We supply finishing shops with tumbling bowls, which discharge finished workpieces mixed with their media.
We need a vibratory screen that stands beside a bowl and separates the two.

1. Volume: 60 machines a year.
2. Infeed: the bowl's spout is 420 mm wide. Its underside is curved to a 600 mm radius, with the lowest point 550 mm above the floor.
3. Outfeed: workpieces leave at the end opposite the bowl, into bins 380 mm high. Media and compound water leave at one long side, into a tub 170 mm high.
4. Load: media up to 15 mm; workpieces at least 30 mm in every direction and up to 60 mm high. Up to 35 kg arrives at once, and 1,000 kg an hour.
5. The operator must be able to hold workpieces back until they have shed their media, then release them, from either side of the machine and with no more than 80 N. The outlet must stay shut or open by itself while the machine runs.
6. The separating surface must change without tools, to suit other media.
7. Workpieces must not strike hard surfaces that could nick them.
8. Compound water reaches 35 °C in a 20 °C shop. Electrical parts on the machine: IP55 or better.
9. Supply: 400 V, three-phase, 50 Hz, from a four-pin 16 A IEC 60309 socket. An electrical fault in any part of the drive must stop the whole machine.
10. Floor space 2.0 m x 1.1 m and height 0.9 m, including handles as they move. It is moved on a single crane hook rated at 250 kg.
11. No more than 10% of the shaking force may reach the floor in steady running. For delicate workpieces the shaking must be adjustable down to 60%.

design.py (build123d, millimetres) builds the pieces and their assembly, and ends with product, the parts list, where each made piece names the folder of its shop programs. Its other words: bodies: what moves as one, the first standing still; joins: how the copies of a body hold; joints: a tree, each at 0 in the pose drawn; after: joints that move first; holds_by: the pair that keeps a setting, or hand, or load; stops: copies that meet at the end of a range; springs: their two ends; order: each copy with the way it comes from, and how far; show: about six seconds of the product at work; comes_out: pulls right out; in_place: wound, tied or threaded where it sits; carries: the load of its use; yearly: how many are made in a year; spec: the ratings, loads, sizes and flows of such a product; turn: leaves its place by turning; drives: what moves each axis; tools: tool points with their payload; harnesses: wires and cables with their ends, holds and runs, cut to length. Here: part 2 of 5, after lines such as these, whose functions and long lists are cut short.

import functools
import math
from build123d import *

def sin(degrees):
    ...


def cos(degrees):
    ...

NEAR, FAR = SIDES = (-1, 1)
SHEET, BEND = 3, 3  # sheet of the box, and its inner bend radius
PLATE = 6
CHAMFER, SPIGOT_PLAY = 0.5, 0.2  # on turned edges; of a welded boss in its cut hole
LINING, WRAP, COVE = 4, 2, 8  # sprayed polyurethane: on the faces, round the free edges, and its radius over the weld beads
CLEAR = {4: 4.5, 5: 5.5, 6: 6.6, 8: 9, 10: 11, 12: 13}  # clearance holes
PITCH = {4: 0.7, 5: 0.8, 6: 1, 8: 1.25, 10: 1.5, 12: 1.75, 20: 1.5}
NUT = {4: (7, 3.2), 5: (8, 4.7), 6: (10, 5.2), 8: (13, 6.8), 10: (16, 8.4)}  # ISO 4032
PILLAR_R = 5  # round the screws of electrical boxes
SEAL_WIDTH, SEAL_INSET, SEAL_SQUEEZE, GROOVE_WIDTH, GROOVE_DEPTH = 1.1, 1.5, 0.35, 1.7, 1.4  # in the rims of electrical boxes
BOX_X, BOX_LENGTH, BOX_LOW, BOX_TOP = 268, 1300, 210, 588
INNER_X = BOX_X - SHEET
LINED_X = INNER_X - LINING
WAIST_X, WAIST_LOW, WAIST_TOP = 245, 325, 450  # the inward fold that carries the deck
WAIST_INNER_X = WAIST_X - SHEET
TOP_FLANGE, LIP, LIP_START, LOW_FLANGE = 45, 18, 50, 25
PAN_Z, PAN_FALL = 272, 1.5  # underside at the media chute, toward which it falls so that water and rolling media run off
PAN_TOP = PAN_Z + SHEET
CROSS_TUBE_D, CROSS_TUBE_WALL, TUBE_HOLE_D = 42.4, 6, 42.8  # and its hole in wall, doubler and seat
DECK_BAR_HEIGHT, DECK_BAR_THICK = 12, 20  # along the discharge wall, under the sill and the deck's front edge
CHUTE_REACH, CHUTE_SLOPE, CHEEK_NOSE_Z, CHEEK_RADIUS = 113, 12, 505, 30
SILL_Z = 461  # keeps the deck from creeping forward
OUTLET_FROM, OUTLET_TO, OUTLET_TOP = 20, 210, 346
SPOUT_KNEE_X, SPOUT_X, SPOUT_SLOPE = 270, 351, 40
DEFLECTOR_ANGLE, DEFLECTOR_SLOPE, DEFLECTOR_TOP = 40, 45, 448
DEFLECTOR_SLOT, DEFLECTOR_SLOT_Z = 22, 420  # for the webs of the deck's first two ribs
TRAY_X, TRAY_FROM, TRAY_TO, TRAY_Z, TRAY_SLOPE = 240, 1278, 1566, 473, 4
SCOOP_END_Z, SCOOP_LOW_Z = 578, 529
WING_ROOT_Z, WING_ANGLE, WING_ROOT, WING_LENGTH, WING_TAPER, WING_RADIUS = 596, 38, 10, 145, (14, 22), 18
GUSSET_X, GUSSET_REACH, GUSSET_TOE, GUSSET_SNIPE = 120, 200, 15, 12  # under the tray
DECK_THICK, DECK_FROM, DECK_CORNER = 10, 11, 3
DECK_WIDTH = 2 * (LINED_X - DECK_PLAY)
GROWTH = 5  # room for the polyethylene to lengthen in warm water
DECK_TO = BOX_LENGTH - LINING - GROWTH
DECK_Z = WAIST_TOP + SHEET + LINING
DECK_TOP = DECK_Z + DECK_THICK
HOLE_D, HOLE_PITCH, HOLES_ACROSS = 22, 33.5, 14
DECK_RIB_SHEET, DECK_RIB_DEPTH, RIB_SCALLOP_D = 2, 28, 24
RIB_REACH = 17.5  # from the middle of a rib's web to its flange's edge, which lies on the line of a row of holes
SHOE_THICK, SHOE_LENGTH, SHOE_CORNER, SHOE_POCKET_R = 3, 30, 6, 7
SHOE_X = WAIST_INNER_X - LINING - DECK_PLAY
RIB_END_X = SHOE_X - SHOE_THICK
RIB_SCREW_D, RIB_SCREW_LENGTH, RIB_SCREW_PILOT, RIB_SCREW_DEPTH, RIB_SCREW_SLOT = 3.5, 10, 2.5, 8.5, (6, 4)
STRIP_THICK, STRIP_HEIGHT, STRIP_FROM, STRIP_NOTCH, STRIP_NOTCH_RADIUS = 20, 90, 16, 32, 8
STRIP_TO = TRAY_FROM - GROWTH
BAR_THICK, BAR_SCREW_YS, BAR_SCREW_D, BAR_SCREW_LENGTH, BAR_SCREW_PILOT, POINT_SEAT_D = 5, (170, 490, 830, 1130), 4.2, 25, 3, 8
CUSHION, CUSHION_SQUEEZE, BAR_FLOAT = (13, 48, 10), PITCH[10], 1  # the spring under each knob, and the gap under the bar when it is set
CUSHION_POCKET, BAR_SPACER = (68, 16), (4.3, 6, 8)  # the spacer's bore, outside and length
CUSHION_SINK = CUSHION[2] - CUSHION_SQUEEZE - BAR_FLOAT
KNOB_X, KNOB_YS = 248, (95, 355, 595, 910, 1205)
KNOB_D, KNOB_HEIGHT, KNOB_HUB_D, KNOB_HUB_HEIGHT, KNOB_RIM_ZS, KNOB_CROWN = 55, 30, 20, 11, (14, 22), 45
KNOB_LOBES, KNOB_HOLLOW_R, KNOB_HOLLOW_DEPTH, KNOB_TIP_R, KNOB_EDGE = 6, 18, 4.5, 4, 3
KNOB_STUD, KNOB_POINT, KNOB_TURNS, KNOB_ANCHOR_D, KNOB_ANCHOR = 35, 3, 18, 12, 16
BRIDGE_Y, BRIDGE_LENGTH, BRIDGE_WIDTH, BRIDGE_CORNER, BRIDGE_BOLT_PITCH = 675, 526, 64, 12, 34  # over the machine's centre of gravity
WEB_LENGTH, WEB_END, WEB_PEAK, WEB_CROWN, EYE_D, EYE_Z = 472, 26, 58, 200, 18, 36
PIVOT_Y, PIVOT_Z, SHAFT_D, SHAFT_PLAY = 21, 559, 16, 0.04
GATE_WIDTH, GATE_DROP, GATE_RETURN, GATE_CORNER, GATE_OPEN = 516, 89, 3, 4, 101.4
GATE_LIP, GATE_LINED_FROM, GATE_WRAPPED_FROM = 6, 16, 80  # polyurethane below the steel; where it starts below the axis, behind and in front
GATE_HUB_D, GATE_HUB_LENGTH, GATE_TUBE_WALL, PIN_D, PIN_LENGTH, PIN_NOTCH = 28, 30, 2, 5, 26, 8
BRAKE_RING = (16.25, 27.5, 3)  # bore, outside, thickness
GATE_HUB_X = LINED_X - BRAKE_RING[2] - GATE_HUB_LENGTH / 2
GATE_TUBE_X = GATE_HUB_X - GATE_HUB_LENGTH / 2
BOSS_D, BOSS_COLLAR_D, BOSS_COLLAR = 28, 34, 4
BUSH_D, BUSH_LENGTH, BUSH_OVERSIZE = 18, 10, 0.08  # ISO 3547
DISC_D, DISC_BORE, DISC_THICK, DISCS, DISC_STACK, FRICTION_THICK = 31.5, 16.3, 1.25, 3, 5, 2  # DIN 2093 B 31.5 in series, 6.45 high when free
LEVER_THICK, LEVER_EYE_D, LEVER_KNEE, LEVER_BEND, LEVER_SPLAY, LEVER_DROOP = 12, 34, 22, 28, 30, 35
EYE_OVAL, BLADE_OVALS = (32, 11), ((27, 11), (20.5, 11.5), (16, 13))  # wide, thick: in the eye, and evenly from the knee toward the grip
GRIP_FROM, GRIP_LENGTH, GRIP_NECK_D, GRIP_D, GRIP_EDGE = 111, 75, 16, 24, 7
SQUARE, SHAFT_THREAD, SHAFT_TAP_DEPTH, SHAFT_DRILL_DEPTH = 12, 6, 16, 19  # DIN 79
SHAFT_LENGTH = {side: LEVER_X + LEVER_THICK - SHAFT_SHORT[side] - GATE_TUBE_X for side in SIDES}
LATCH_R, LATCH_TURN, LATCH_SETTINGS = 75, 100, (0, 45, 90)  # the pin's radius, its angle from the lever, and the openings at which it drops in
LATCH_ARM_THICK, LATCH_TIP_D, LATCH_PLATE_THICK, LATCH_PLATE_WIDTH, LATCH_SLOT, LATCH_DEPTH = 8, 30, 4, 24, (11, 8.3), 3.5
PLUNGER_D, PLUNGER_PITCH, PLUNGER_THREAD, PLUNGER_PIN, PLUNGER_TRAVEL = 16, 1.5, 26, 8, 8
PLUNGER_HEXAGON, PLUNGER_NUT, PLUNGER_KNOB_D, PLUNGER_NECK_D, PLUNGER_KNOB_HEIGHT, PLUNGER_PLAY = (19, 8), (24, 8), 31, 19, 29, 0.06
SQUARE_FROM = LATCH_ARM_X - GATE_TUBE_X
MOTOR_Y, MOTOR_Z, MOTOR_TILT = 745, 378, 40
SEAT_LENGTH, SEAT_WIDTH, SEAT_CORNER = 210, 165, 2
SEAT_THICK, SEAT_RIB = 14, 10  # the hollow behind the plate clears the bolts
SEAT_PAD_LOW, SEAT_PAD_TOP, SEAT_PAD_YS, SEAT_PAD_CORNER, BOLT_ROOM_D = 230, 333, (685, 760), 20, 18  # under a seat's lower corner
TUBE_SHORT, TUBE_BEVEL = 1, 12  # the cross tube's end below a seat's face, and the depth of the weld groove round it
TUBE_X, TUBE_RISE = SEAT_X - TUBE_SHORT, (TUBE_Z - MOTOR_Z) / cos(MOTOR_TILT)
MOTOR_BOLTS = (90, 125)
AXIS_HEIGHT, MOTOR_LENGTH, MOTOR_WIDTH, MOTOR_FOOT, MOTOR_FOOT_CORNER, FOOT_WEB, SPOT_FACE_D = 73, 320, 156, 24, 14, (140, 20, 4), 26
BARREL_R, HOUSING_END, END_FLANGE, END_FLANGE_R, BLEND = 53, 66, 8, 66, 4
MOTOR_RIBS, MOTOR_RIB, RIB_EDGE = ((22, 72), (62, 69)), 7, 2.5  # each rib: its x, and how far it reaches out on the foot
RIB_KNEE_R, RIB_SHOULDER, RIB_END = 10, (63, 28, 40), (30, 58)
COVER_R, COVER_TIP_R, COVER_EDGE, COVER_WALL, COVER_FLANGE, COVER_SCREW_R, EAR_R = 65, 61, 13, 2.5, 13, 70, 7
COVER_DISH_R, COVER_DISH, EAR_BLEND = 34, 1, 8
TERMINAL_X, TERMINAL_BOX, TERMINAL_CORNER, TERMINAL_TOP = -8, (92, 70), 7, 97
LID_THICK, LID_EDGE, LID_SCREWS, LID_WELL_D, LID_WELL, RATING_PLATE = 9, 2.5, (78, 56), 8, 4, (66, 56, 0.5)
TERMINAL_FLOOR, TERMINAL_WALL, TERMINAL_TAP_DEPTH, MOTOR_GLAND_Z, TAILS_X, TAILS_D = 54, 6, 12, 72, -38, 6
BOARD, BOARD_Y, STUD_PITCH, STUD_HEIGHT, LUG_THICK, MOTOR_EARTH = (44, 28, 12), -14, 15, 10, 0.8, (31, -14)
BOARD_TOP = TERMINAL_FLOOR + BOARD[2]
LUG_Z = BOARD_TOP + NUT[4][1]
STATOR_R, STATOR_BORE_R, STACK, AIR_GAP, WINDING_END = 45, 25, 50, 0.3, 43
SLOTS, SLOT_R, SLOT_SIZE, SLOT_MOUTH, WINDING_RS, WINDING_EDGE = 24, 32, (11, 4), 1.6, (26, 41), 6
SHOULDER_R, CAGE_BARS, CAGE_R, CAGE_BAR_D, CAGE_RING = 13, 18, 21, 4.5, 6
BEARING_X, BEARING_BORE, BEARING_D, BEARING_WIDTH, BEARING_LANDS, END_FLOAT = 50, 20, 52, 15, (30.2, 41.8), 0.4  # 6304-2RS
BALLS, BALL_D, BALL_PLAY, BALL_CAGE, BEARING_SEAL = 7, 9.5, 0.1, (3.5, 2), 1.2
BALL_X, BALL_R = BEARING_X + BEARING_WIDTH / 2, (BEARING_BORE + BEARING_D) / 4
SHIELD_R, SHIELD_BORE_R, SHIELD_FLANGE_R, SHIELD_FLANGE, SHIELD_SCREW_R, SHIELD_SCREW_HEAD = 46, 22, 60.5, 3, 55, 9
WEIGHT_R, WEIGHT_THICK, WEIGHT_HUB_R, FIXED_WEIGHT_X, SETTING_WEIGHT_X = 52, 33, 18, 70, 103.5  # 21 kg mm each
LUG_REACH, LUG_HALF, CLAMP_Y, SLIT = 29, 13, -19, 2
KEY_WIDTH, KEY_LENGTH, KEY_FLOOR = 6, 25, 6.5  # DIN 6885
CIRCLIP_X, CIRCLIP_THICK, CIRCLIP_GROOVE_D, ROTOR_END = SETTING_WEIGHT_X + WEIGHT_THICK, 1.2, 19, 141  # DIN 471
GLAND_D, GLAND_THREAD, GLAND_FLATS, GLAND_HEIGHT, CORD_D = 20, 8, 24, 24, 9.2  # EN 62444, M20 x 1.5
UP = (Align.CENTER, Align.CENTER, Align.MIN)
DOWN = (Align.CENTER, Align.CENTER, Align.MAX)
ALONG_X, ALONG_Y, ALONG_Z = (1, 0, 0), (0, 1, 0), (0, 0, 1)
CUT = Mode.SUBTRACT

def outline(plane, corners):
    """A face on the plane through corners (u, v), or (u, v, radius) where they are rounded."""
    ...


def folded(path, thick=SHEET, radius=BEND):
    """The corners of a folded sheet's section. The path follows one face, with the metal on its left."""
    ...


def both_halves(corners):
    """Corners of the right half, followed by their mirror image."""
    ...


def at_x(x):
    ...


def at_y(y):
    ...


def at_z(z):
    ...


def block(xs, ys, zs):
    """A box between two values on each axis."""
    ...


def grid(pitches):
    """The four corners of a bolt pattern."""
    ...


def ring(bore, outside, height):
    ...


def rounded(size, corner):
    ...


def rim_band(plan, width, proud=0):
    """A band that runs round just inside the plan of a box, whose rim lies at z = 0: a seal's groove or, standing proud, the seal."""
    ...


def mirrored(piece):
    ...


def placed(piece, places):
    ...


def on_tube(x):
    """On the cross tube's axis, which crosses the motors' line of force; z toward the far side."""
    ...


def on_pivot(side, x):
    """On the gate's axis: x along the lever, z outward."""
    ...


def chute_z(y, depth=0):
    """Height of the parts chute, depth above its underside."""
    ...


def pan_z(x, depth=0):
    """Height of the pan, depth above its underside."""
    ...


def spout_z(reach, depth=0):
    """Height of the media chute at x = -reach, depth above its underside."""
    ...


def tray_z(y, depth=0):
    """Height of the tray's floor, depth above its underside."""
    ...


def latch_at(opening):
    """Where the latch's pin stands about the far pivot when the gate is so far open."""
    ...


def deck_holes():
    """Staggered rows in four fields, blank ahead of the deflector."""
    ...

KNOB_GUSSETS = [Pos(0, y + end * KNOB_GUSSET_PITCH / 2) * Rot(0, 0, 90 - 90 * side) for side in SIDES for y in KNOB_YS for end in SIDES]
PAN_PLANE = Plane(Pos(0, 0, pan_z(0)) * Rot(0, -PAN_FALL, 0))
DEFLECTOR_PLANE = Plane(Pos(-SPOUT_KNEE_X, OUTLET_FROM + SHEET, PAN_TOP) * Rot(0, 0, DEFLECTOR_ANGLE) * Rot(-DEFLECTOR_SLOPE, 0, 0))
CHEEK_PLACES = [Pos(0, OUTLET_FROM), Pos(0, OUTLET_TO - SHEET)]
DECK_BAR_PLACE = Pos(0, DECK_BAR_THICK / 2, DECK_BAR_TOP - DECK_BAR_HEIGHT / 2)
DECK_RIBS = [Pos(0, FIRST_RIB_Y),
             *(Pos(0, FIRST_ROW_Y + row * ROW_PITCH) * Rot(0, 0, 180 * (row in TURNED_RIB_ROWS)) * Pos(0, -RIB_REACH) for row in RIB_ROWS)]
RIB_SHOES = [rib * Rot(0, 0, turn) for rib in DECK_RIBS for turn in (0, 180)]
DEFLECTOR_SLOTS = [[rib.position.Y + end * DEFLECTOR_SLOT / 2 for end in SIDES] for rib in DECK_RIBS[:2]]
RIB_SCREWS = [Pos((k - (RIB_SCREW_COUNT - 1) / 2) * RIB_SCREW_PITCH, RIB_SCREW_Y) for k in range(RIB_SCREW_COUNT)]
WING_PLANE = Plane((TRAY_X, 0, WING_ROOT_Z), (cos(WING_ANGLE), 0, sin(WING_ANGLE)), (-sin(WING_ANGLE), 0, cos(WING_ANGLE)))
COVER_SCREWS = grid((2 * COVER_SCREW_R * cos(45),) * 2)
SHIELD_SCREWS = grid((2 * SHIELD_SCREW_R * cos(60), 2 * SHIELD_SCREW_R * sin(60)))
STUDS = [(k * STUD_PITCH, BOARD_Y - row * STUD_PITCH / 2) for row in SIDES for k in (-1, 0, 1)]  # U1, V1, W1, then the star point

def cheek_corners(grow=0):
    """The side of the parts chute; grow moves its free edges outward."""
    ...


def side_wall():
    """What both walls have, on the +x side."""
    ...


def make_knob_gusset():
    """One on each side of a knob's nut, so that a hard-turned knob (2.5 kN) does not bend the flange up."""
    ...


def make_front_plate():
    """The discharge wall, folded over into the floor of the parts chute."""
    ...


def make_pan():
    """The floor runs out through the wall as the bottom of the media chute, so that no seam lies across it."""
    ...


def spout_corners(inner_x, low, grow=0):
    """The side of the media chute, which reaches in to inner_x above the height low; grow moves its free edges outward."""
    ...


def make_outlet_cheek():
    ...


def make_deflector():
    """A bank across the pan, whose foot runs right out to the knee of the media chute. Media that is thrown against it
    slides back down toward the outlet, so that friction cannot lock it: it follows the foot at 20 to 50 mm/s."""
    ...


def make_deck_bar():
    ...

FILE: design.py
def make_seat_pad():
    """Backs all of the seat that lies below the doubler, and bridges the pan's seam. Its two arms close the frame of ribs.
    About the motor's middle: y toward the feed, z up."""
    along, down = Vector(cos(MOTOR_TILT), sin(MOTOR_TILT)), Vector(sin(MOTOR_TILT), -cos(MOTOR_TILT))

    def arm(tip, run, inward):
        """Up the seat's edge to the tip, and back inside it to the pad's top."""
        inner = tip + inward * SEAT_RIB
        root, crook = (start + run * ((z - MOTOR_Z - start.Y) / run.Y) for start, z in ((tip, WAIST_LOW), (inner, SEAT_PAD_TOP)))
        return [(root.X, root.Y), (tip.X, tip.Y), (inner.X, inner.Y), (crook.X, crook.Y, SEAT_PAD_CORNER)]

    rear = arm(along * (SEAT_LENGTH / 2) + down * (SEAT_WIDTH / 2), along, -down)
    front = arm(along * (-SEAT_LENGTH / 2) + down * (SEAT_RIB - SEAT_WIDTH / 2), down, along)
    foot = [(y - MOTOR_Y, SEAT_PAD_LOW - MOTOR_Z, SEAT_PAD_CORNER) for y in SEAT_PAD_YS]
    with BuildPart() as pad:
        extrude(outline(Plane.YZ, foot + rear + front[::-1]), SEAT_RIB)
        with Locations(Plane.YZ), Locations(along * (-MOTOR_BOLTS[0] / 2) + down * (MOTOR_BOLTS[1] / 2)):
            Hole(BOLT_ROOM_D / 2)
    return pad.part


def seat_blank(thick):
    with BuildPart() as blank:
        with BuildSketch(at_z(-SEAT_THICK)):
            RectangleRounded(SEAT_LENGTH, SEAT_WIDTH, SEAT_CORNER)
            with Locations((0, -TUBE_RISE)):
                Circle(TUBE_HOLE_D / 2, mode=CUT)
        extrude(amount=thick)
    return blank.part


def make_motor_seat():
    """The cross tube is welded into its bevel with full penetration. Faced after that, so that the motor's four feet bear evenly."""
    with BuildPart() as seat:
        add(seat_blank(SEAT_THICK))
        with Locations((0, -TUBE_RISE)):
            CounterSinkHole(TUBE_HOLE_D / 2, TUBE_HOLE_D / 2 + TUBE_BEVEL, counter_sink_angle=90)
        with Locations(grid(MOTOR_BOLTS)):
            Hole(12 / 2)  # M12
    return seat.part


def scoop(grow=0):
    """The round cut in the tray's back, which clears the rim of a finishing bowl."""
    rise = SCOOP_END_Z - SCOOP_LOW_Z
    radius = ((TRAY_X - SHEET) ** 2 + rise ** 2) / (2 * rise)
    return Solid.make_cylinder(radius - grow, SHEET + LINING + 2 * COVE, Plane((0, TRAY_TO, SCOOP_LOW_Z + radius), ALONG_Z, (0, -1, 0)))


def make_tray_floor():
    with BuildPart() as floor:
        path = [(TRAY_FROM + WRAP, tray_z(TRAY_FROM + WRAP)), (TRAY_TO, tray_z(TRAY_TO)), (TRAY_TO, WING_ROOT_Z)]
        extrude(outline(Plane.YZ, folded(path)), TRAY_X - SHEET, both=True)
        add(scoop(), mode=CUT)
    return floor.part


def tray_side(thick, grow=0):
    """A side of the tray with its wing, on the +x side; grow moves the wing's free edges outward."""
    root, tip = WING_ROOT, WING_LENGTH + grow
    knee = WING_PLANE.from_local_coords((root, 0))
    section = folded([(TRAY_X, TRAY_Z), (TRAY_X, WING_ROOT_Z), (knee.X, knee.Z)], thick)
    front, rear = TRAY_FROM - grow, TRAY_TO + grow
    wing = [(root, front), (tip, front + WING_TAPER[0], WING_RADIUS), (tip, rear - WING_TAPER[1], WING_RADIUS), (root, rear)]
    with BuildPart() as side:
        extrude(outline(at_y(TRAY_FROM), section), TRAY_TO - TRAY_FROM, ALONG_Y)
        extrude(outline(WING_PLANE, wing), thick)
        extrude(outline(Plane.YZ, [(TRAY_FROM, TRAY_Z), (TRAY_TO, TRAY_Z), (TRAY_TO, tray_z(TRAY_TO))]), TRAY_X, mode=CUT)
    return side.part


def make_far_tray_side():
    return tray_side(SHEET)


def make_near_tray_side():
    return mirrored(make_far_tray_side())


def make_tray_gusset():
    """Props the overhanging tray against the end of the pan. Its inner corner clears the tray's seam."""
    root, tip, snipe = BOX_LENGTH + SHEET, BOX_LENGTH + GUSSET_REACH, BOX_LENGTH + SHEET + GUSSET_SNIPE
    corners = [(root, PAN_Z), (root + GUSSET_TOE, PAN_Z), (tip, tray_z(tip) - GUSSET_TOE), (tip, tray_z(tip)),
               (snipe, tray_z(snipe)), (root, tray_z(root) - GUSSET_SNIPE)]
    with BuildPart() as gusset:
        extrude(outline(Plane.YZ, corners), SHEET / 2, both=True)
    return gusset.part


def make_pivot_boss():
    with BuildPart() as boss:
        Cylinder(BOSS_COLLAR_D / 2, BOSS_COLLAR, align=UP)
        Cylinder((BOSS_D - SPIGOT_PLAY) / 2, SHEET + LINING, align=DOWN)
        Hole(BUSH_D / 2)  # H7
        chamfer(boss.edges().group_by(Axis.Z)[-1], CHAMFER)
    return boss.part


# Linings, sprayed into the welded box through its open top and its outlet

def rear_cove():
    """Where the coats of pan and rear plate meet."""
    wall, floor = BOX_LENGTH - LINING, SHEET + LINING
    toe, top = wall - 2 * COVE, floor + 2 * COVE
    corners = [(BOX_LENGTH, 0), (toe, 0), (toe, floor), (wall, floor, COVE), (wall, top), (BOX_LENGTH, top)]
    with BuildPart() as cove:
        extrude(PAN_PLANE * outline(Plane.YZ, corners), BOX_X, both=True)
    return cove.part


def under_deflector(top, depth=0):
    """The corner that the deflector parts off, up to the height top and as far as depth above its underside."""
    with BuildPart() as corner:
        add(block((-SPOUT_KNEE_X, BOX_X), (0, BOX_LENGTH), (PAN_Z, top)))
        split(bisect_by=DEFLECTOR_PLANE.offset(depth), keep=Keep.BOTTOM)
    return corner.part


def deflector_coat():
    with BuildPart() as coat:
        add(under_deflector(DEFLECTOR_TOP + LINING, SHEET + LINING))
        add(under_deflector(DECK_Z), mode=CUT)
        add([block((-BOX_X, BOX_X), (front + LINING, rear - LINING), (DEFLECTOR_SLOT_Z + LINING, DECK_Z)) for front, rear in DEFLECTOR_SLOTS], mode=CUT)
    return coat.part


def make_trough_lining():
    top, shelf, lined_waist = BOX_TOP - SHEET - LINING, WAIST_LOW - SHEET, WAIST_INNER_X - LINING
    wall = [(INNER_X, shelf, BEND), (WAIST_INNER_X, shelf, SHEET + BEND), (WAIST_INNER_X, DECK_Z - LINING, SHEET + BEND), (INNER_X, DECK_Z - LINING, BEND), (INNER_X, top)]
    steel = [(INNER_X, pan_z(INNER_X, SHEET)), *both_halves(wall), (-INNER_X, pan_z(-INNER_X, SHEET))]
    near, far = ((side * lined_waist, pan_z(side * lined_waist, SHEET + LINING), LINING) for side in SIDES)
    # The slots under both waists are trowelled full, so that no media wedges there
    wetted = [far, *both_halves([(lined_waist, DECK_Z, LINING), (LINED_X, DECK_Z), (LINED_X, top)]), near]
    mouth = [far[:2], (-lined_waist, OUTLET_TOP), near[:2]]  # the near cove stops at the outlet, where the floor runs out flush
    with BuildPart() as room:
        extrude(outline(Plane.XZ, wetted), BOX_LENGTH, ALONG_Y)
        extrude(outline(at_y(OUTLET_FROM), mouth), OUTLET_TO - OUTLET_FROM, ALONG_Y)
        add([rear_cove(), block((-BOX_X, BOX_X), (BOX_LENGTH - LINING, BOX_LENGTH), (PAN_TOP, TRAY_Z))], mode=CUT)
        add([deflector_coat(), block((-BOX_X, BOX_X), (0, LINING), (PAN_TOP, DECK_Z))], mode=CUT)
        add(block((WRAP - INNER_X, INNER_X - WRAP), (LIP_START, TRAY_FROM), (DECK_TOP, top)))  # the strips take the wear here, and the coat only seals
        with Locations(on_tube(0)):
            Cylinder(CROSS_TUBE_D / 2 + LINING, 2 * BOX_X, mode=CUT)
        with BuildSketch(Plane(DECK_BAR_PLACE * Plane.YZ.location)):
            RectangleRounded(DECK_BAR_THICK + 2 * LINING, DECK_BAR_HEIGHT + 2 * LINING, BEND)
        extrude(amount=BOX_X, both=True, mode=CUT)
    with BuildPart() as lining:
        extrude(outline(Plane.XZ, steel), BOX_LENGTH, ALONG_Y)
        add(room.part, mode=CUT)
        add(under_deflector(DEFLECTOR_TOP - SHEET, SHEET), mode=CUT)  # the dry corner
        add(block((-BOX_X, -lined_waist), (OUTLET_FROM, OUTLET_TO), (PAN_Z, OUTLET_TOP)), mode=CUT)
        add([DEFLECTOR_PLANE * make_deflector(), DECK_BAR_PLACE * make_deck_bar(), *placed(make_knob_gusset(), KNOB_GUSSETS)], mode=CUT)
        with Locations(on_tube(0)):
            Cylinder(CROSS_TUBE_D / 2, 2 * BOX_X, mode=CUT)
        with Locations(on_pivot(FAR, 0)):
            Cylinder(BOSS_D / 2, 2 * BOX_X, mode=CUT)
    return lining.part


def make_chute_lining():
    tip, depth, under_flange = -CHUTE_REACH - 2 * WRAP, SHEET + LINING, BOX_TOP - SHEET - LINING
    mouth = BOX_X - TOP_FLANGE + SHEET + BEND
    with BuildPart() as room:
        extrude(outline(Plane.YZ, [(0, chute_z(0, depth)), (0, under_flange), (tip, under_flange), (tip, chute_z(tip, depth))]), LINED_X, both=True)
        fillet(room.faces().sort_by(Axis.Z)[0].edges().filter_by(Plane.YZ), COVE)
        add(block((-LINED_X, LINED_X), (tip, 0), (SILL_Z, under_flange)))  # the coves run out at the sill, over which the deck is drawn
    with BuildPart() as lining:
        extrude(outline(Plane.YZ, cheek_corners(WRAP)), BOX_X, both=True)
        add(room.part, mode=CUT)
        add(block((-mouth, mouth), (tip, 0), (under_flange, BOX_TOP)), mode=CUT)
        add(block((-LINED_X, LINED_X), (tip, -WRAP), (under_flange, BOX_TOP)), mode=CUT)
        add(block((-LINED_X, LINED_X), (0, DECK_FROM), (DECK_Z, SILL_Z)))
        add([make_front_plate(), side_wall(), mirrored(side_wall())], mode=CUT)
    return lining.part


def make_outlet_lining():
    depth, inner, tip = SHEET + LINING, WAIST_INNER_X - LINING, SPOUT_X + 2 * WRAP
    knee = SPOUT_KNEE_X + depth * sin((SPOUT_SLOPE + PAN_FALL) / 2) / cos((SPOUT_SLOPE - PAN_FALL) / 2)
    wetted = [(-inner, pan_z(-inner, depth)), (-inner, OUTLET_TOP - LINING), (-WAIST_X, OUTLET_TOP - LINING), (-WAIST_X, WAIST_TOP),
              (-tip, WAIST_TOP), (-tip, spout_z(tip, depth)), (-knee, pan_z(-knee, depth), BEND + depth)]
    with BuildPart() as room:
        extrude(outline(at_y(OUTLET_FROM + depth), wetted), OUTLET_TO - OUTLET_FROM - 2 * depth, ALONG_Y)
        fillet(room.faces().filter_by(Axis.Y).edges().filter_by_position(Axis.Z, 0, PAN_Z + 2 * depth), COVE)
        add(under_deflector(OUTLET_TOP, depth), mode=CUT)
    with BuildPart() as lining:
        extrude(outline(at_y(OUTLET_FROM), spout_corners(inner, pan_z(-INNER_X, SHEET), WRAP)), OUTLET_TO - OUTLET_FROM, ALONG_Y)
        add(room.part, mode=CUT)
        add(under_deflector(OUTLET_TOP, SHEET), mode=CUT)  # the deflector and the dry corner
        add([make_pan(), *placed(make_outlet_cheek(), CHEEK_PLACES)], mode=CUT)
    return lining.part


def make_tray_lining():
    depth = SHEET + LINING
    back = TRAY_TO - depth
    steel = [(TRAY_FROM, TRAY_Z), (TRAY_TO, tray_z(TRAY_TO), SHEET + BEND), (TRAY_TO, BOX_TOP), (TRAY_FROM, BOX_TOP)]
    wetted = [(TRAY_FROM, tray_z(TRAY_FROM, depth)), (back, tray_z(back, depth)), (back, BOX_TOP), (TRAY_FROM, BOX_TOP)]
    side = tray_side(depth, WRAP)
    with BuildPart() as room:
        extrude(outline(Plane.YZ, wetted), TRAY_X - depth, both=True)
        fillet(room.edges() - room.edges().group_by(Axis.Z)[-1] - room.edges().group_by(Axis.Y)[0], COVE)
    with BuildPart() as lining:
        extrude(outline(Plane.YZ, steel), TRAY_X - SHEET, both=True)
        add([room.part, scoop(WRAP)], mode=CUT)
        add([side, mirrored(side)])
        add(block((-TRAY_X, TRAY_X), (TRAY_TO - SHEET - BEND, TRAY_TO), (TRAY_Z, tray_z(TRAY_TO, 1))), mode=CUT)  # nothing outside the floor's bend
        add(block((-TRAY_X, TRAY_X), (TRAY_TO - SHEET, TRAY_TO), (TRAY_Z, SCOOP_LOW_Z)), mode=CUT)
        add([make_tray_floor(), make_far_tray_side(), make_near_tray_side()], mode=CUT)
    return lining.part


# Deck, clamps and bridge

def make_deck():
    blank = outline(Plane.XY, both_halves([(DECK_WIDTH / 2, DECK_FROM, DECK_CORNER), (DECK_WIDTH / 2, DECK_TO, DECK_CORNER)]))
    with BuildPart() as deck:
        extrude(blank.make_holes([Wire.make_circle(HOLE_D / 2, Plane((x, y, 0))) for x, y in deck_holes()]), DECK_THICK, ALONG_Z, clean=False)
        with BuildSketch(), Locations(RIB_SHOES), Locations((DECK_WIDTH / 2, 0)):
            RectangleRounded(DECK_WIDTH - 2 * RIB_END_X, SHOE_LENGTH + 2 * SHOE_POCKET_R, SHOE_POCKET_R)
        extrude(amount=SHOE_THICK, mode=CUT)
        with Locations(DECK_RIBS), Locations(RIB_SCREWS):
            Cylinder(RIB_SCREW_PILOT / 2, RIB_SCREW_DEPTH, align=UP, mode=CUT)
    return deck.part


def make_deck_rib():
    """An angle screwed under the deck, so that its middle follows the box. The web stands between two rows of holes, and the flange is cut back round them.
    In bays of 155 at most, 40 kg sag the deck by 0.15. Only the two front ribs match the deflector's slots, so it goes in one way round."""
    back = -DECK_RIB_SHEET / 2
    with BuildPart() as rib:
        extrude(outline(Plane.YZ, folded([(RIB_REACH, 0), (back, 0), (back, -DECK_RIB_DEPTH)], DECK_RIB_SHEET, DECK_RIB_SHEET)), RIB_END_X, both=True)
        with BuildSketch():
            with Locations((0, RIB_REACH)), GridLocations(HOLE_PITCH, 0, HOLES_ACROSS - 1, 1):
                Circle(RIB_SCALLOP_D / 2)
            with Locations(RIB_SCREWS):
                SlotOverall(*RIB_SCREW_SLOT)  # the deck widens in warm water
        extrude(amount=-DECK_RIB_SHEET, mode=CUT)
    return rib.part


def make_rib_shoe():
    """Welded to a rib's end down both sides of the web. Its flat leg lies in a pocket of the deck, and the knobs clamp it on the ledge."""
    path = [(SHOE_X, -DECK_RIB_DEPTH), (SHOE_X, 0), (DECK_WIDTH / 2, 0)]
    with BuildPart() as shoe:
        extrude(outline(Plane.XZ, folded(path, SHOE_THICK, SHOE_THICK)), SHOE_LENGTH / 2, both=True)
        fillet(shoe.edges().filter_by(Axis.X).group_by(Axis.Z)[0], SHOE_CORNER)
    return shoe.part


def make_side_strip():
    low = STRIP_HEIGHT - STRIP_NOTCH  # passes under the gate's hub and tube
    corners = [(STRIP_FROM, 0), (STRIP_TO, 0), (STRIP_TO, STRIP_HEIGHT), (LIP_START, STRIP_HEIGHT), (LIP_START, low, STRIP_NOTCH_RADIUS), (STRIP_FROM, low)]
    with BuildPart() as strip:
        extrude(outline(Plane.YZ, corners), STRIP_THICK / 2, both=True)
        with BuildSketch(at_z(STRIP_HEIGHT)), Locations([(0, y) for y in KNOB_YS]):
            SlotOverall(*CUSHION_POCKET, rotation=90)
        extrude(amount=-CUSHION_SINK, mode=CUT)
        with Locations([(0, y, STRIP_HEIGHT) for y in BAR_SCREW_YS]):
            Hole(BAR_SCREW_PILOT / 2, BAR_SCREW_LENGTH)
    return strip.part


def bar_blank():
    """Floats on the spacers of the strip's screws. The first locates the strip; the others ride in slots as it lengthens."""
    with BuildPart() as blank:
        add(block((-STRIP_THICK / 2, STRIP_THICK / 2), (LIP_START, STRIP_TO), (0, BAR_THICK)))
        with BuildSketch():
            with Locations((0, BAR_SCREW_YS[0])):
                Circle(CLEAR[BAR_SPACER[1]] / 2)
            with Locations([(0, y) for y in BAR_SCREW_YS[1:]]):
                SlotCenterToCenter(2 * GROWTH, CLEAR[BAR_SPACER[1]], rotation=90)
        extrude(amount=BAR_THICK, mode=CUT)
    return blank.part


def make_pressure_bar():
    """Takes the knobs' force to the cushions on the strip. Their points sit in countersinks, so that it cannot creep"""
    with BuildPart() as bar:
        add(bar_blank())
        with Locations([(0, y, BAR_THICK) for y in KNOB_YS]):
            CounterSinkHole(CLEAR[4] / 2, POINT_SEAT_D / 2, counter_sink_angle=90)
    return bar.part


def make_clamp_cushion():
    """Polyurethane of 80 Shore A, at its free thickness. One turn of the knob squeezes it with 1.3 kN, of which it keeps three quarters
    when strip and deck cool by 20 K. Turned harder, the bar lands on the strip."""
    with BuildPart() as cushion:
        Box(*CUSHION, align=UP)
    return cushion.part


def make_star_knob():
    hub, rim = KNOB_HUB_D / 2, KNOB_D / 2
    section = both_halves([(hub, 0), (hub, KNOB_HUB_HEIGHT, KNOB_EDGE), *((rim, z, KNOB_EDGE) for z in KNOB_RIM_ZS)])
    section.insert(len(section) // 2, (0, KNOB_HEIGHT, KNOB_CROWN))
    with BuildPart() as knob:
        with BuildSketch(Plane.XZ):
            add(outline(Plane.XY, section))
            split(bisect_by=Plane.YZ)
        revolve(axis=Axis.Z)
        with BuildSketch() as star:
            Circle(rim + CHAMFER)
            with PolarLocations(rim - KNOB_HOLLOW_DEPTH + KNOB_HOLLOW_R, KNOB_LOBES):
                Circle(KNOB_HOLLOW_R, mode=CUT)
            fillet(star.vertices(), KNOB_TIP_R)
        extrude(amount=KNOB_HEIGHT, mode=Mode.INTERSECT)
        Cylinder(KNOB_ANCHOR_D / 2, KNOB_ANCHOR, align=UP, mode=CUT)
    return knob.part


def make_knob_stud():
    with BuildPart() as stud:
        Cylinder(KNOB_ANCHOR_D / 2, KNOB_ANCHOR, align=UP)
        Cylinder(10 / 2, KNOB_STUD, align=DOWN)
        chamfer(stud.edges().sort_by(Axis.Z)[0], KNOB_POINT)
    return stud.part


def make_bridge_foot():
    with BuildPart() as foot:
        with BuildSketch():
            RectangleRounded(BRIDGE_LENGTH, BRIDGE_WIDTH, BRIDGE_CORNER)
        extrude(amount=PLATE)
        with Locations(grid((2 * KNOB_X, BRIDGE_BOLT_PITCH))):
            Hole(CLEAR[8] / 2)
    return foot.part


def make_bridge_web():
    half = WEB_LENGTH / 2
    corners = [(-half, 0), (half, 0), (half, WEB_END, BRIDGE_CORNER), (0, WEB_PEAK, WEB_CROWN), (-half, WEB_END, BRIDGE_CORNER)]
    with BuildPart() as web:
        extrude(outline(Plane.XZ, corners), PLATE / 2, both=True)
        with Locations(Pos(0, 0, EYE_Z) * Rot(90, 0, 0)):
            Hole(EYE_D / 2)
    return web.part


# Gate, about its axis

def make_gate():
    out = GATE_HUB_D / 2 + SHEET
    with BuildPart() as gate:
        extrude(outline(Plane.YZ, folded([(GATE_RETURN, out), (-out, out), (-out, -GATE_DROP)])), GATE_WIDTH / 2, both=True)
        fillet(gate.edges().filter_by(Axis.Y).group_by(Axis.Z)[0], GATE_CORNER)
        with BuildSketch(), Locations([(side * GATE_HUB_X, GATE_RETURN) for side in SIDES]):
            SlotCenterToCenter(2 * GATE_RETURN, PIN_NOTCH, rotation=90)  # with the gate open, the pins are driven in, and on out through here, from the front
        extrude(amount=out, mode=CUT)
    return gate.part


def make_gate_lining():
    """Covers the face that holds the workpieces back, and wraps the lip. Behind the lip it is trimmed flush with the steel, clear of the deck's edge."""
    face, lip = -GATE_HUB_D / 2, -GATE_DROP - GATE_LIP
    front = face - SHEET
    corners = [(face + LINING, -GATE_LINED_FROM), (face + LINING, lip + 2 * LINING), (face, lip + LINING), (face, lip),
               (front - WRAP, lip), (front - WRAP, -GATE_WRAPPED_FROM), (front, -GATE_WRAPPED_FROM), (front, -GATE_LINED_FROM)]
    with BuildPart() as lining:
        extrude(outline(Plane.YZ, corners), GATE_WIDTH / 2, both=True)
        add(make_gate(), mode=CUT)
    return lining.part


def make_gate_hub():
    with BuildPart() as hub:
        Cylinder(GATE_HUB_D / 2, GATE_HUB_LENGTH)
        Hole(SHAFT_D / 2)
        chamfer(hub.edges().filter_by(GeomType.CIRCLE), CHAMFER)
        with Locations(Plane.XZ):
            Hole(PIN_D / 2)
    return hub.part


def make_gate_tube():
    """Joins the hubs, and spreads a lever's torque over the gate's width."""
    return ring(GATE_HUB_D - 2 * GATE_TUBE_WALL, GATE_HUB_D, 2 * GATE_TUBE_X)


def pin_turn(side):
    """Turns y of a stub shaft, which lies across the lever, into the direction of its pin."""
    return Rot(0, 0, -side * LEVER_DROOP)


def stub_shaft(side):
    """Pinned in its hub. The square takes the lever."""
    length = SHAFT_LENGTH[side]
    with BuildPart() as shaft:
        Cylinder((SHAFT_D - SHAFT_PLAY) / 2, length, align=UP)
        chamfer(shaft.edges().filter_by(GeomType.CIRCLE), CHAMFER)
        with BuildSketch(at_z(length)):
            Circle(SHAFT_D)
            Rectangle(SQUARE - SHAFT_PLAY, SQUARE - SHAFT_PLAY, mode=CUT)
        extrude(amount=SQUARE_FROM - length, mode=CUT)
        with Locations(at_z(length)):
            Hole(SHAFT_THREAD / 2, SHAFT_TAP_DEPTH)
            Hole((SHAFT_THREAD - PITCH[SHAFT_THREAD]) / 2, SHAFT_DRILL_DEPTH)
        with Locations(Pos(0, 0, GATE_HUB_LENGTH / 2) * pin_turn(side) * Rot(90, 0, 0)):
            Hole(PIN_D / 2)
    return shaft.part


def make_gate_shaft():
    """The near stub. Its brake grips the near boss and so locates the gate."""
    return stub_shaft(NEAR)


def make_latch_shaft():
    """The far stub. It floats in its bush, with 3 mm of room inside the boss and 2 outside, for the scatter of the welded box."""
    return stub_shaft(FAR)


def latch_arm_blank():
    with BuildPart() as blank:
        with BuildSketch(Plane.XY.rotated((0, 0, LATCH_TURN))):
            eye, tip = LEVER_EYE_D / 2, LATCH_TIP_D / 2
            taper = math.degrees(math.asin((eye - tip) / LATCH_R))
            flank = [(x + r * sin(taper), r * cos(taper)) for x, r in ((LATCH_R, tip), (0, eye))]
            Polygon(*flank, *((x, -y) for x, y in flank[::-1]), align=None)
            Circle(eye)
            with Locations((LATCH_R, 0)):
                Circle(tip)
        extrude(amount=LATCH_ARM_THICK)
    return blank.part


def make_latch_arm():
    """Carries the index plunger. A full load hammers the shut gate with 39 N m, which is 520 N on a pin that bears 800."""
    with BuildPart() as arm:
        add(latch_arm_blank())
        Box(SQUARE, SQUARE, LATCH_ARM_THICK, align=UP, mode=CUT)
        with Locations(latch_at(0)):
            Hole(PLUNGER_D / 2)
    return arm.part


def make_latch_plate():
    """Its slots point at the pivot, so that the pin finds them wherever the welding leaves the plate."""
    with BuildPart() as plate:
        with BuildSketch():
            with BuildLine(mode=Mode.PRIVATE):
                track = CenterArc((0, 0), LATCH_R, LATCH_TURN - GATE_OPEN, GATE_OPEN)
            SlotArc(track, LATCH_PLATE_WIDTH)
            for opening in LATCH_SETTINGS:
                with Locations(latch_at(opening)):
                    SlotOverall(*LATCH_SLOT, rotation=LATCH_TURN - opening, mode=CUT)
        extrude(amount=LATCH_PLATE_THICK, dir=ALONG_Z)
    return plate.part


def make_latch_body():
    with BuildPart() as body:
        Cylinder(PLUNGER_D / 2, PLUNGER_THREAD, align=DOWN)
        chamfer(body.edges().sort_by(Axis.Z)[0], 0.6 * PLUNGER_PITCH)
        add(hexagon(*PLUNGER_HEXAGON))
        Hole((PLUNGER_PIN + PLUNGER_PLAY) / 2)
    return body.part


def make_latch_pin():
    """With its knob. Pulled and given a quarter turn, it stays out, so that either lever can be used."""
    low, neck, rim = PLUNGER_HEXAGON[1], PLUNGER_NECK_D / 2, PLUNGER_KNOB_D / 2
    waist, top = low + PLUNGER_KNOB_HEIGHT / 2, low + PLUNGER_KNOB_HEIGHT
    with BuildPart() as pin:
        with Locations(at_z(low)):
            Cylinder(PLUNGER_PIN / 2, low + PLUNGER_THREAD + PLUNGER_TRAVEL, align=DOWN)
        chamfer(pin.edges().sort_by(Axis.Z)[0], CHAMFER)
        revolve(outline(Plane.XZ, [(0, low), (neck, low), (neck, waist - KNOB_EDGE, KNOB_EDGE), (rim, waist, KNOB_EDGE), (rim, top, 2 * KNOB_EDGE), (0, top)]), Axis.Z)
    return pin.part


def along_blade(reach):
    """The plane across a lever's blade, so far beyond its knee."""
    bend = Pos(LEVER_KNEE, 0, LEVER_THICK / 2 + LEVER_BEND) * Rot(0, -LEVER_SPLAY, 0)
    return Plane(bend * Pos(reach, 0, -LEVER_BEND) * Plane.YZ.location)


def lever_arm():
    middle, neck = LEVER_THICK / 2, along_blade(GRIP_FROM)
    with BuildPart() as arm:
        for x, (wide, thick) in ((0, EYE_OVAL), (LEVER_KNEE, BLADE_OVALS[0])):
            with BuildSketch(at_x(x)) as oval, Locations((0, middle)):
                Ellipse(wide / 2, thick / 2)
        loft()
        revolve(oval.sketch, Axis((LEVER_KNEE, 0, middle + LEVER_BEND), (0, -1, 0)), LEVER_SPLAY)
        for k, (wide, thick) in enumerate((*BLADE_OVALS, (GRIP_NECK_D, GRIP_NECK_D))):
            with BuildSketch(along_blade(k * GRIP_FROM / len(BLADE_OVALS))):
                Ellipse(wide / 2, thick / 2)
        loft()
        grip = [(0, 0), (GRIP_NECK_D / 2, 0), (GRIP_D / 2, GRIP_LENGTH, GRIP_EDGE), (0, GRIP_LENGTH)]
        revolve(neck * outline(Plane.XZ, grip), Axis(neck.location))
    return arm.part


def make_lever():
    """A casting, parted on y = 0."""
    with BuildPart() as lever:
        add(lever_arm())
        Cylinder(LEVER_EYE_D / 2, LEVER_THICK, align=UP)
        Box(SQUARE, SQUARE, LEVER_THICK, align=UP, mode=CUT)
    return lever.part


def make_friction_washer():
    """Turns with the shaft and presses on the outer brake ring."""
    with BuildPart() as washer:
        with BuildSketch():
            Circle(DISC_D / 2)
            RectangleRounded(SQUARE + SPIGOT_PLAY, SQUARE + SPIGOT_PLAY, 1, mode=CUT)
        extrude(amount=FRICTION_THICK)
    return washer.part


def make_brake_ring():
    """One on each face of the near boss. At the disc springs' 1490 N they hold 8 N m, 50 N at the grip: the unlatched gate stays where it is put,
    and the latched one does not rattle. The springs are pressed 1.45 mm, so that 0.3 mm of wear costs a fifth of that."""
    return ring(*BRAKE_RING)


def make_bush():
    """Shorter than its boss, so that it takes no thrust."""
    with BuildPart() as bush:
        Cylinder((BUSH_D + BUSH_OVERSIZE) / 2, BUSH_LENGTH)
        chamfer(bush.edges().sort_by(Axis.Z)[0], CHAMFER)
        Hole(SHAFT_D / 2)
    return bush.part

def make_disc_spring():
    """As fitted, about its middle."""
    half = DISC_STACK / DISCS / 2
    section = [(DISC_BORE / 2, -half), (DISC_BORE / 2, DISC_THICK - half), (DISC_D / 2, half), (DISC_D / 2, half - DISC_THICK)]
    with BuildPart() as disc:
        revolve(outline(Plane.XZ, section), Axis.Z)
    return disc.part


def make_spring_pin():
    """As driven in; free, it is 5.5 across."""
    with BuildPart() as pin:
        Cylinder(PIN_D / 2, PIN_LENGTH)
        chamfer(pin.edges().filter_by(GeomType.CIRCLE), 0.4)
        Hole(PIN_D / 2 - 1)
        add(block((0, PIN_D), (-0.3, 0.3), (-PIN_LENGTH, PIN_LENGTH)), mode=CUT)
    return pin.part


# Unbalance motor, bought complete

def on_shaft(corners):
    """A body of revolution about the motor's shaft, from corners (x, radius)."""
    with BuildPart() as part:
        revolve(outline(Plane.XY, corners), Axis.X)
    return part.part


def sleeve(x0, x1, inner_r, outer_r):
    return on_shaft([(x0, inner_r), (x1, inner_r), (x1, outer_r), (x0, outer_r)])


def eared_flange(x):
    with BuildSketch(at_x(x)) as flange:
        Circle(END_FLANGE_R)
        with Locations(COVER_SCREWS):
            Circle(EAR_R)
        fillet(flange.vertices().filter_by(lambda corner: math.isclose(math.hypot(corner.X, corner.Y), END_FLANGE_R) and abs(corner.Y) > EAR_R), EAR_BLEND)
    return flange.sketch


def housing_rib(x, reach):
    """A rib that runs round the barrel from the terminal box down to both feet."""
    pad = MOTOR_FOOT - AXIS_HEIGHT
    corners = both_halves([(reach, BLEND - AXIS_HEIGHT), (reach, pad, RIB_KNEE_R), RIB_SHOULDER, RIB_END])
    with BuildPart() as rib:
        extrude(outline(at_x(x), corners), MOTOR_RIB / 2, both=True)
        fillet(rib.faces().filter_by(Axis.X).edges(), RIB_EDGE)
    return rib.part


def terminal_room():
    """The hollow of the terminal box, with its seal groove and its tapped holes."""
    with BuildPart() as room:
        with BuildSketch(at_z(TERMINAL_FLOOR)):
            Rectangle(*(size - 2 * TERMINAL_WALL for size in TERMINAL_BOX))
            with Locations(grid(LID_SCREWS)):
                Circle(PILLAR_R, mode=CUT)
        extrude(amount=TERMINAL_TOP - TERMINAL_FLOOR)
        with Locations((*MOTOR_EARTH, LUG_Z)):
            Cylinder(PILLAR_R, LUG_Z - TERMINAL_FLOOR, align=DOWN, mode=CUT)
        with Locations((*MOTOR_EARTH, LUG_Z), *((x, y, TERMINAL_TOP) for x, y in grid(LID_SCREWS))):
            Cylinder(4 / 2, TERMINAL_TAP_DEPTH, align=DOWN)
        with Locations(Pos(0, TERMINAL_BOX[1] / 2, MOTOR_GLAND_Z) * Rot(-90, 0, 0)):
            Cylinder(GLAND_D / 2, TERMINAL_WALL, align=DOWN)
        add(Pos(0, 0, TERMINAL_TOP) * rim_band(rounded(TERMINAL_BOX, TERMINAL_CORNER), GROOVE_WIDTH))
    return room.part


def make_motor_housing():
    pad, foot_from = MOTOR_FOOT - AXIS_HEIGHT, MOTOR_RIBS[0][0] - MOTOR_RIB
    with BuildPart() as housing:
        Cylinder(BARREL_R, 2 * HOUSING_END, rotation=(0, 90, 0))
        with BuildSketch(), Locations((TERMINAL_X, 0)):
            RectangleRounded(*TERMINAL_BOX, TERMINAL_CORNER)
        extrude(amount=TERMINAL_TOP)
        fillet(housing.edges(Select.NEW), BLEND)
        with BuildSketch(at_z(pad)), GridLocations(foot_from + HOUSING_END, 0, 2, 1):
            RectangleRounded(HOUSING_END - foot_from, MOTOR_WIDTH, MOTOR_FOOT_CORNER)
        feet = extrude(amount=-MOTOR_FOOT, mode=Mode.PRIVATE)
        add([foot.fillet(RIB_EDGE / 2, foot.edges().group_by(Axis.Z)[-1]) for foot in feet.solids()])
        with BuildSketch(Plane.YZ), Locations((0, pad - MOTOR_FOOT / 2)):
            RectangleRounded(*FOOT_WEB)
        extrude(amount=MOTOR_RIBS[0][0], both=True)
        for end in SIDES:
            add([housing_rib(end * x, reach) for x, reach in MOTOR_RIBS])
            extrude(eared_flange(end * HOUSING_END), -end * END_FLANGE)
        add(Pos(TERMINAL_X, 0) * terminal_room(), mode=CUT)
        Cylinder(STATOR_R, 2 * HOUSING_END, rotation=(0, 90, 0), mode=CUT)
        for end in SIDES:
            add(sleeve(end * BEARING_X, end * HOUSING_END, 0, SHIELD_R), mode=CUT)
            for d, screws in ((5, COVER_SCREWS), (4, SHIELD_SCREWS)):
                with Locations(at_x(end * HOUSING_END)), Locations(screws):
                    Cylinder(d / 2, 2 * END_FLANGE, mode=CUT)
        with Locations(at_z(pad)), Locations(grid(MOTOR_BOLTS)):
            Cylinder(SPOT_FACE_D / 2, MOTOR_WIDTH, align=UP, mode=CUT)
            Hole(CLEAR[12] / 2)
        with Locations((TAILS_X, BOARD_Y, TERMINAL_FLOOR)):
            Cylinder(TAILS_D / 2 + 1, TERMINAL_FLOOR / 2, align=DOWN, mode=CUT)
    return housing.part


def stator_slots():
    with BuildSketch(Plane.YZ) as slots:
        with PolarLocations(SLOT_R, SLOTS):
            SlotOverall(*SLOT_SIZE)
    return slots.sketch


def make_motor_stator():
    with BuildPart() as stator:
        add(sleeve(-STACK / 2, STACK / 2, STATOR_BORE_R, STATOR_R))
        extrude(stator_slots(), STACK / 2, both=True, mode=CUT)
        with BuildSketch(Plane.YZ), PolarLocations(STATOR_BORE_R, SLOTS):
            Rectangle(SLOT_SIZE[0], SLOT_MOUTH)
        extrude(amount=STACK / 2, both=True, mode=CUT)
    return stator.part


def make_motor_winding():
    inner, outer = WINDING_RS
    with BuildPart() as winding:
        extrude(stator_slots(), STACK / 2, both=True)
        for end in SIDES:
            root, tip = end * STACK / 2, end * WINDING_END
            add(on_shaft([(root, inner), (tip, inner, WINDING_EDGE), (tip, outer, WINDING_EDGE), (root, outer)]))
        with BuildLine() as tails:  # the six ends, in one sleeve, up to the terminal board
            level = TERMINAL_FLOOR + BOARD[2] / 2
            FilletPolyline((TAILS_X, BOARD_Y, SLOT_R), (TAILS_X, BOARD_Y, level), (TERMINAL_X - BOARD[0] / 2, BOARD_Y, level), radius=TAILS_D)
        with BuildSketch(Plane((TAILS_X, BOARD_Y, SLOT_R))):
            Circle(TAILS_D / 2)
        sweep(path=tails.wire())
    return winding.part


def make_motor_shield():
    floor, face = BEARING_X + BEARING_WIDTH + END_FLOAT / 2, HOUSING_END + SHIELD_FLANGE
    with BuildPart() as shield:
        add(on_shaft([(BEARING_X, BEARING_D / 2), (floor, BEARING_D / 2), (floor, SHIELD_BORE_R), (face, SHIELD_BORE_R),
                      (face, SHIELD_FLANGE_R), (HOUSING_END, SHIELD_FLANGE_R), (HOUSING_END, SHIELD_R), (BEARING_X, SHIELD_R)]))
        with Locations(at_x(face)), Locations(SHIELD_SCREWS):
            CounterSinkHole(CLEAR[4] / 2, SHIELD_SCREW_HEAD / 2, counter_sink_angle=90)
    return shield.part


def bearing_ring(bore, outside):
    with BuildPart() as race:
        add(sleeve(BEARING_X, BEARING_X + BEARING_WIDTH, bore / 2, outside / 2))
        with Locations(at_x(BALL_X)):
            Torus(BALL_R, (BALL_D + BALL_PLAY) / 2, mode=CUT)
    return race.part


def make_bearing_outer_ring():
    return bearing_ring(BEARING_LANDS[1], BEARING_D)


def make_bearing_inner_ring():
    return bearing_ring(BEARING_BORE, BEARING_LANDS[0])


def make_bearing_balls():
    """In their cage."""
    wide, thick = BALL_CAGE
    with BuildPart() as balls:
        add(sleeve(BALL_X - thick / 2, BALL_X + thick / 2, BALL_R - wide / 2, BALL_R + wide / 2))
        with Locations(at_x(BALL_X)), PolarLocations(BALL_R, BALLS):
            Sphere(BALL_D / 2)
    return balls.part


def make_bearing_seal():
    """Its bead is wedged in the outer ring, and its lip presses on the inner one."""
    return sleeve(BEARING_X, BEARING_X + BEARING_SEAL, BEARING_LANDS[0] / 2 - SEAL_SQUEEZE, BEARING_LANDS[1] / 2 + SEAL_SQUEEZE)


def make_weight_key():
    with BuildPart() as key:
        with BuildSketch(at_y(KEY_FLOOR)), Locations((FIXED_WEIGHT_X + WEIGHT_THICK / 2, 0)):
            SlotOverall(KEY_LENGTH, KEY_WIDTH)
        extrude(amount=-KEY_WIDTH)
    return key.part


def make_weight_circlip():
    return sleeve(CIRCLIP_X, CIRCLIP_X + CIRCLIP_THICK, CIRCLIP_GROOVE_D / 2, SHOULDER_R)


def make_motor_rotor():
    with BuildPart() as rotor:
        add(sleeve(-ROTOR_END, ROTOR_END, 0, BEARING_BORE / 2))
        add(sleeve(-BEARING_X, BEARING_X, 0, SHOULDER_R))
        add([Rot(0, turn, 0) * seat for turn in (0, 180) for seat in (make_weight_key(), make_weight_circlip())], mode=CUT)
    return rotor.part


def make_rotor_cage():
    """Aluminium bars and end rings, cast into the core."""
    with BuildPart() as cage:
        with BuildSketch(Plane.YZ), PolarLocations(CAGE_R, CAGE_BARS):
            Circle(CAGE_BAR_D / 2)
        extrude(amount=STACK / 2, both=True)
        for end in SIDES:
            add(sleeve(end * STACK / 2, end * (STACK / 2 + CAGE_RING), CAGE_R - CAGE_RING / 2, CAGE_R + CAGE_RING / 2))
    return cage.part


def make_rotor_core():
    with BuildPart() as core:
        add(sleeve(-STACK / 2, STACK / 2, SHOULDER_R, STATOR_BORE_R - AIR_GAP))
        add(make_rotor_cage(), mode=CUT)
    return core.part


def weight(x):
    """A half disc on a slit hub, which an M8 screw draws shut."""
    with BuildPart() as sector:
        with BuildSketch(at_x(x)):
            Circle(WEIGHT_R)
            split(bisect_by=Plane.YZ)
            Circle(WEIGHT_HUB_R)
            Rectangle(LUG_REACH, 2 * LUG_HALF, align=(Align.MAX, Align.CENTER))
            Rectangle(LUG_REACH, SLIT, align=(Align.MAX, Align.CENTER), mode=CUT)
            Circle(BEARING_BORE / 2, mode=CUT)
        extrude(amount=WEIGHT_THICK)
        with Locations((x + WEIGHT_THICK / 2, CLAMP_Y)):
            Cylinder(CLEAR[8] / 2, LUG_HALF, align=UP, mode=CUT)
            Cylinder(8 / 2, LUG_HALF, align=DOWN, mode=CUT)
    return sector.part


def make_fixed_weight():
    with BuildPart() as fixed:
        add(weight(FIXED_WEIGHT_X))
        add(block((0, ROTOR_END), (0, KEY_FLOOR + KEY_WIDTH + 0.3), (-KEY_WIDTH / 2, KEY_WIDTH / 2)), mode=CUT)
    return fixed.part


def make_setting_weight():
    with BuildPart() as setting:
        add(weight(SETTING_WEIGHT_X))
        with BuildSketch(at_x(CIRCLIP_X)), PolarLocations(WEIGHT_R - 4, 9, -60, 135):  # a tick every 15 degrees
            Rectangle(6, 0.8)
        extrude(amount=-0.3, mode=CUT)
    return setting.part


def make_weight_cover():
    end = MOTOR_LENGTH / 2
    with BuildPart() as cover:
        dish = [(end - COVER_DISH, 0), (end - COVER_DISH, COVER_DISH_R), (end, COVER_DISH_R + COVER_DISH)]
        add(on_shaft([(HOUSING_END, 0), *dish, (end, COVER_TIP_R, COVER_EDGE), (HOUSING_END, COVER_R)]))
        extrude(eared_flange(HOUSING_END), COVER_FLANGE)
        room = [(HOUSING_END, 0), (end - COVER_WALL, 0), (end - COVER_WALL, COVER_TIP_R - COVER_WALL, COVER_EDGE - COVER_WALL), (HOUSING_END, COVER_R - COVER_WALL)]
        add(on_shaft(room), mode=CUT)
        with Locations(at_x(HOUSING_END)), Locations(COVER_SCREWS):
            Hole(CLEAR[5] / 2)
    return cover.part


def make_cover_seal():
    """An O-ring on the shield's rim, which the cover squeezes."""
    x0, x1, outer = HOUSING_END, HOUSING_END + SHIELD_FLANGE, COVER_R - COVER_WALL + SEAL_SQUEEZE
    return on_shaft([(x0, SHIELD_FLANGE_R, 0.9), (x1, SHIELD_FLANGE_R, 0.9), (x1, outer, 0.9), (x0, outer, 0.9)])


def make_terminal_board():
    with BuildPart() as board:
        with BuildSketch(at_z(BOARD_TOP)), Locations((0, BOARD_Y)):
            RectangleRounded(*BOARD[:2], 3)
        extrude(amount=-BOARD[2])
        with Locations(at_z(BOARD_TOP)), Locations(STUDS):
            Hole(4 / 2, BOARD[2] / 2)
    return board.part


def make_terminal_stud():
    with BuildPart() as stud:
        add(hexagon(*NUT[4]))
        Cylinder(4 / 2, STUD_HEIGHT, align=UP)
        Cylinder(4 / 2, BOARD[2] / 2, align=DOWN)
    return stud.part


def make_star_bridge():
    with BuildPart() as bridge:
        with BuildSketch():
            SlotCenterToCenter(2 * STUD_PITCH, 8)
            with GridLocations(STUD_PITCH, 0, 3, 1):
                Circle(CLEAR[4] / 2, mode=CUT)
        extrude(amount=LUG_THICK)
    return bridge.part


def make_lid_seal():
    return rim_band(rounded(TERMINAL_BOX, TERMINAL_CORNER), SEAL_WIDTH, SEAL_SQUEEZE)


def make_terminal_lid():
    with BuildPart() as lid:
        with BuildSketch():
            RectangleRounded(*TERMINAL_BOX, TERMINAL_CORNER)
        extrude(amount=LID_THICK)
        fillet(lid.edges().group_by(Axis.Z)[-1], LID_EDGE)
        with Locations(at_z(LID_THICK)), Locations(grid(LID_SCREWS)):
            CounterBoreHole(CLEAR[4] / 2, LID_WELL_D / 2, LID_WELL)
    return lid.part


def make_rating_plate():
    with BuildPart() as plate:
        Box(*RATING_PLATE, align=UP)
    return plate.part
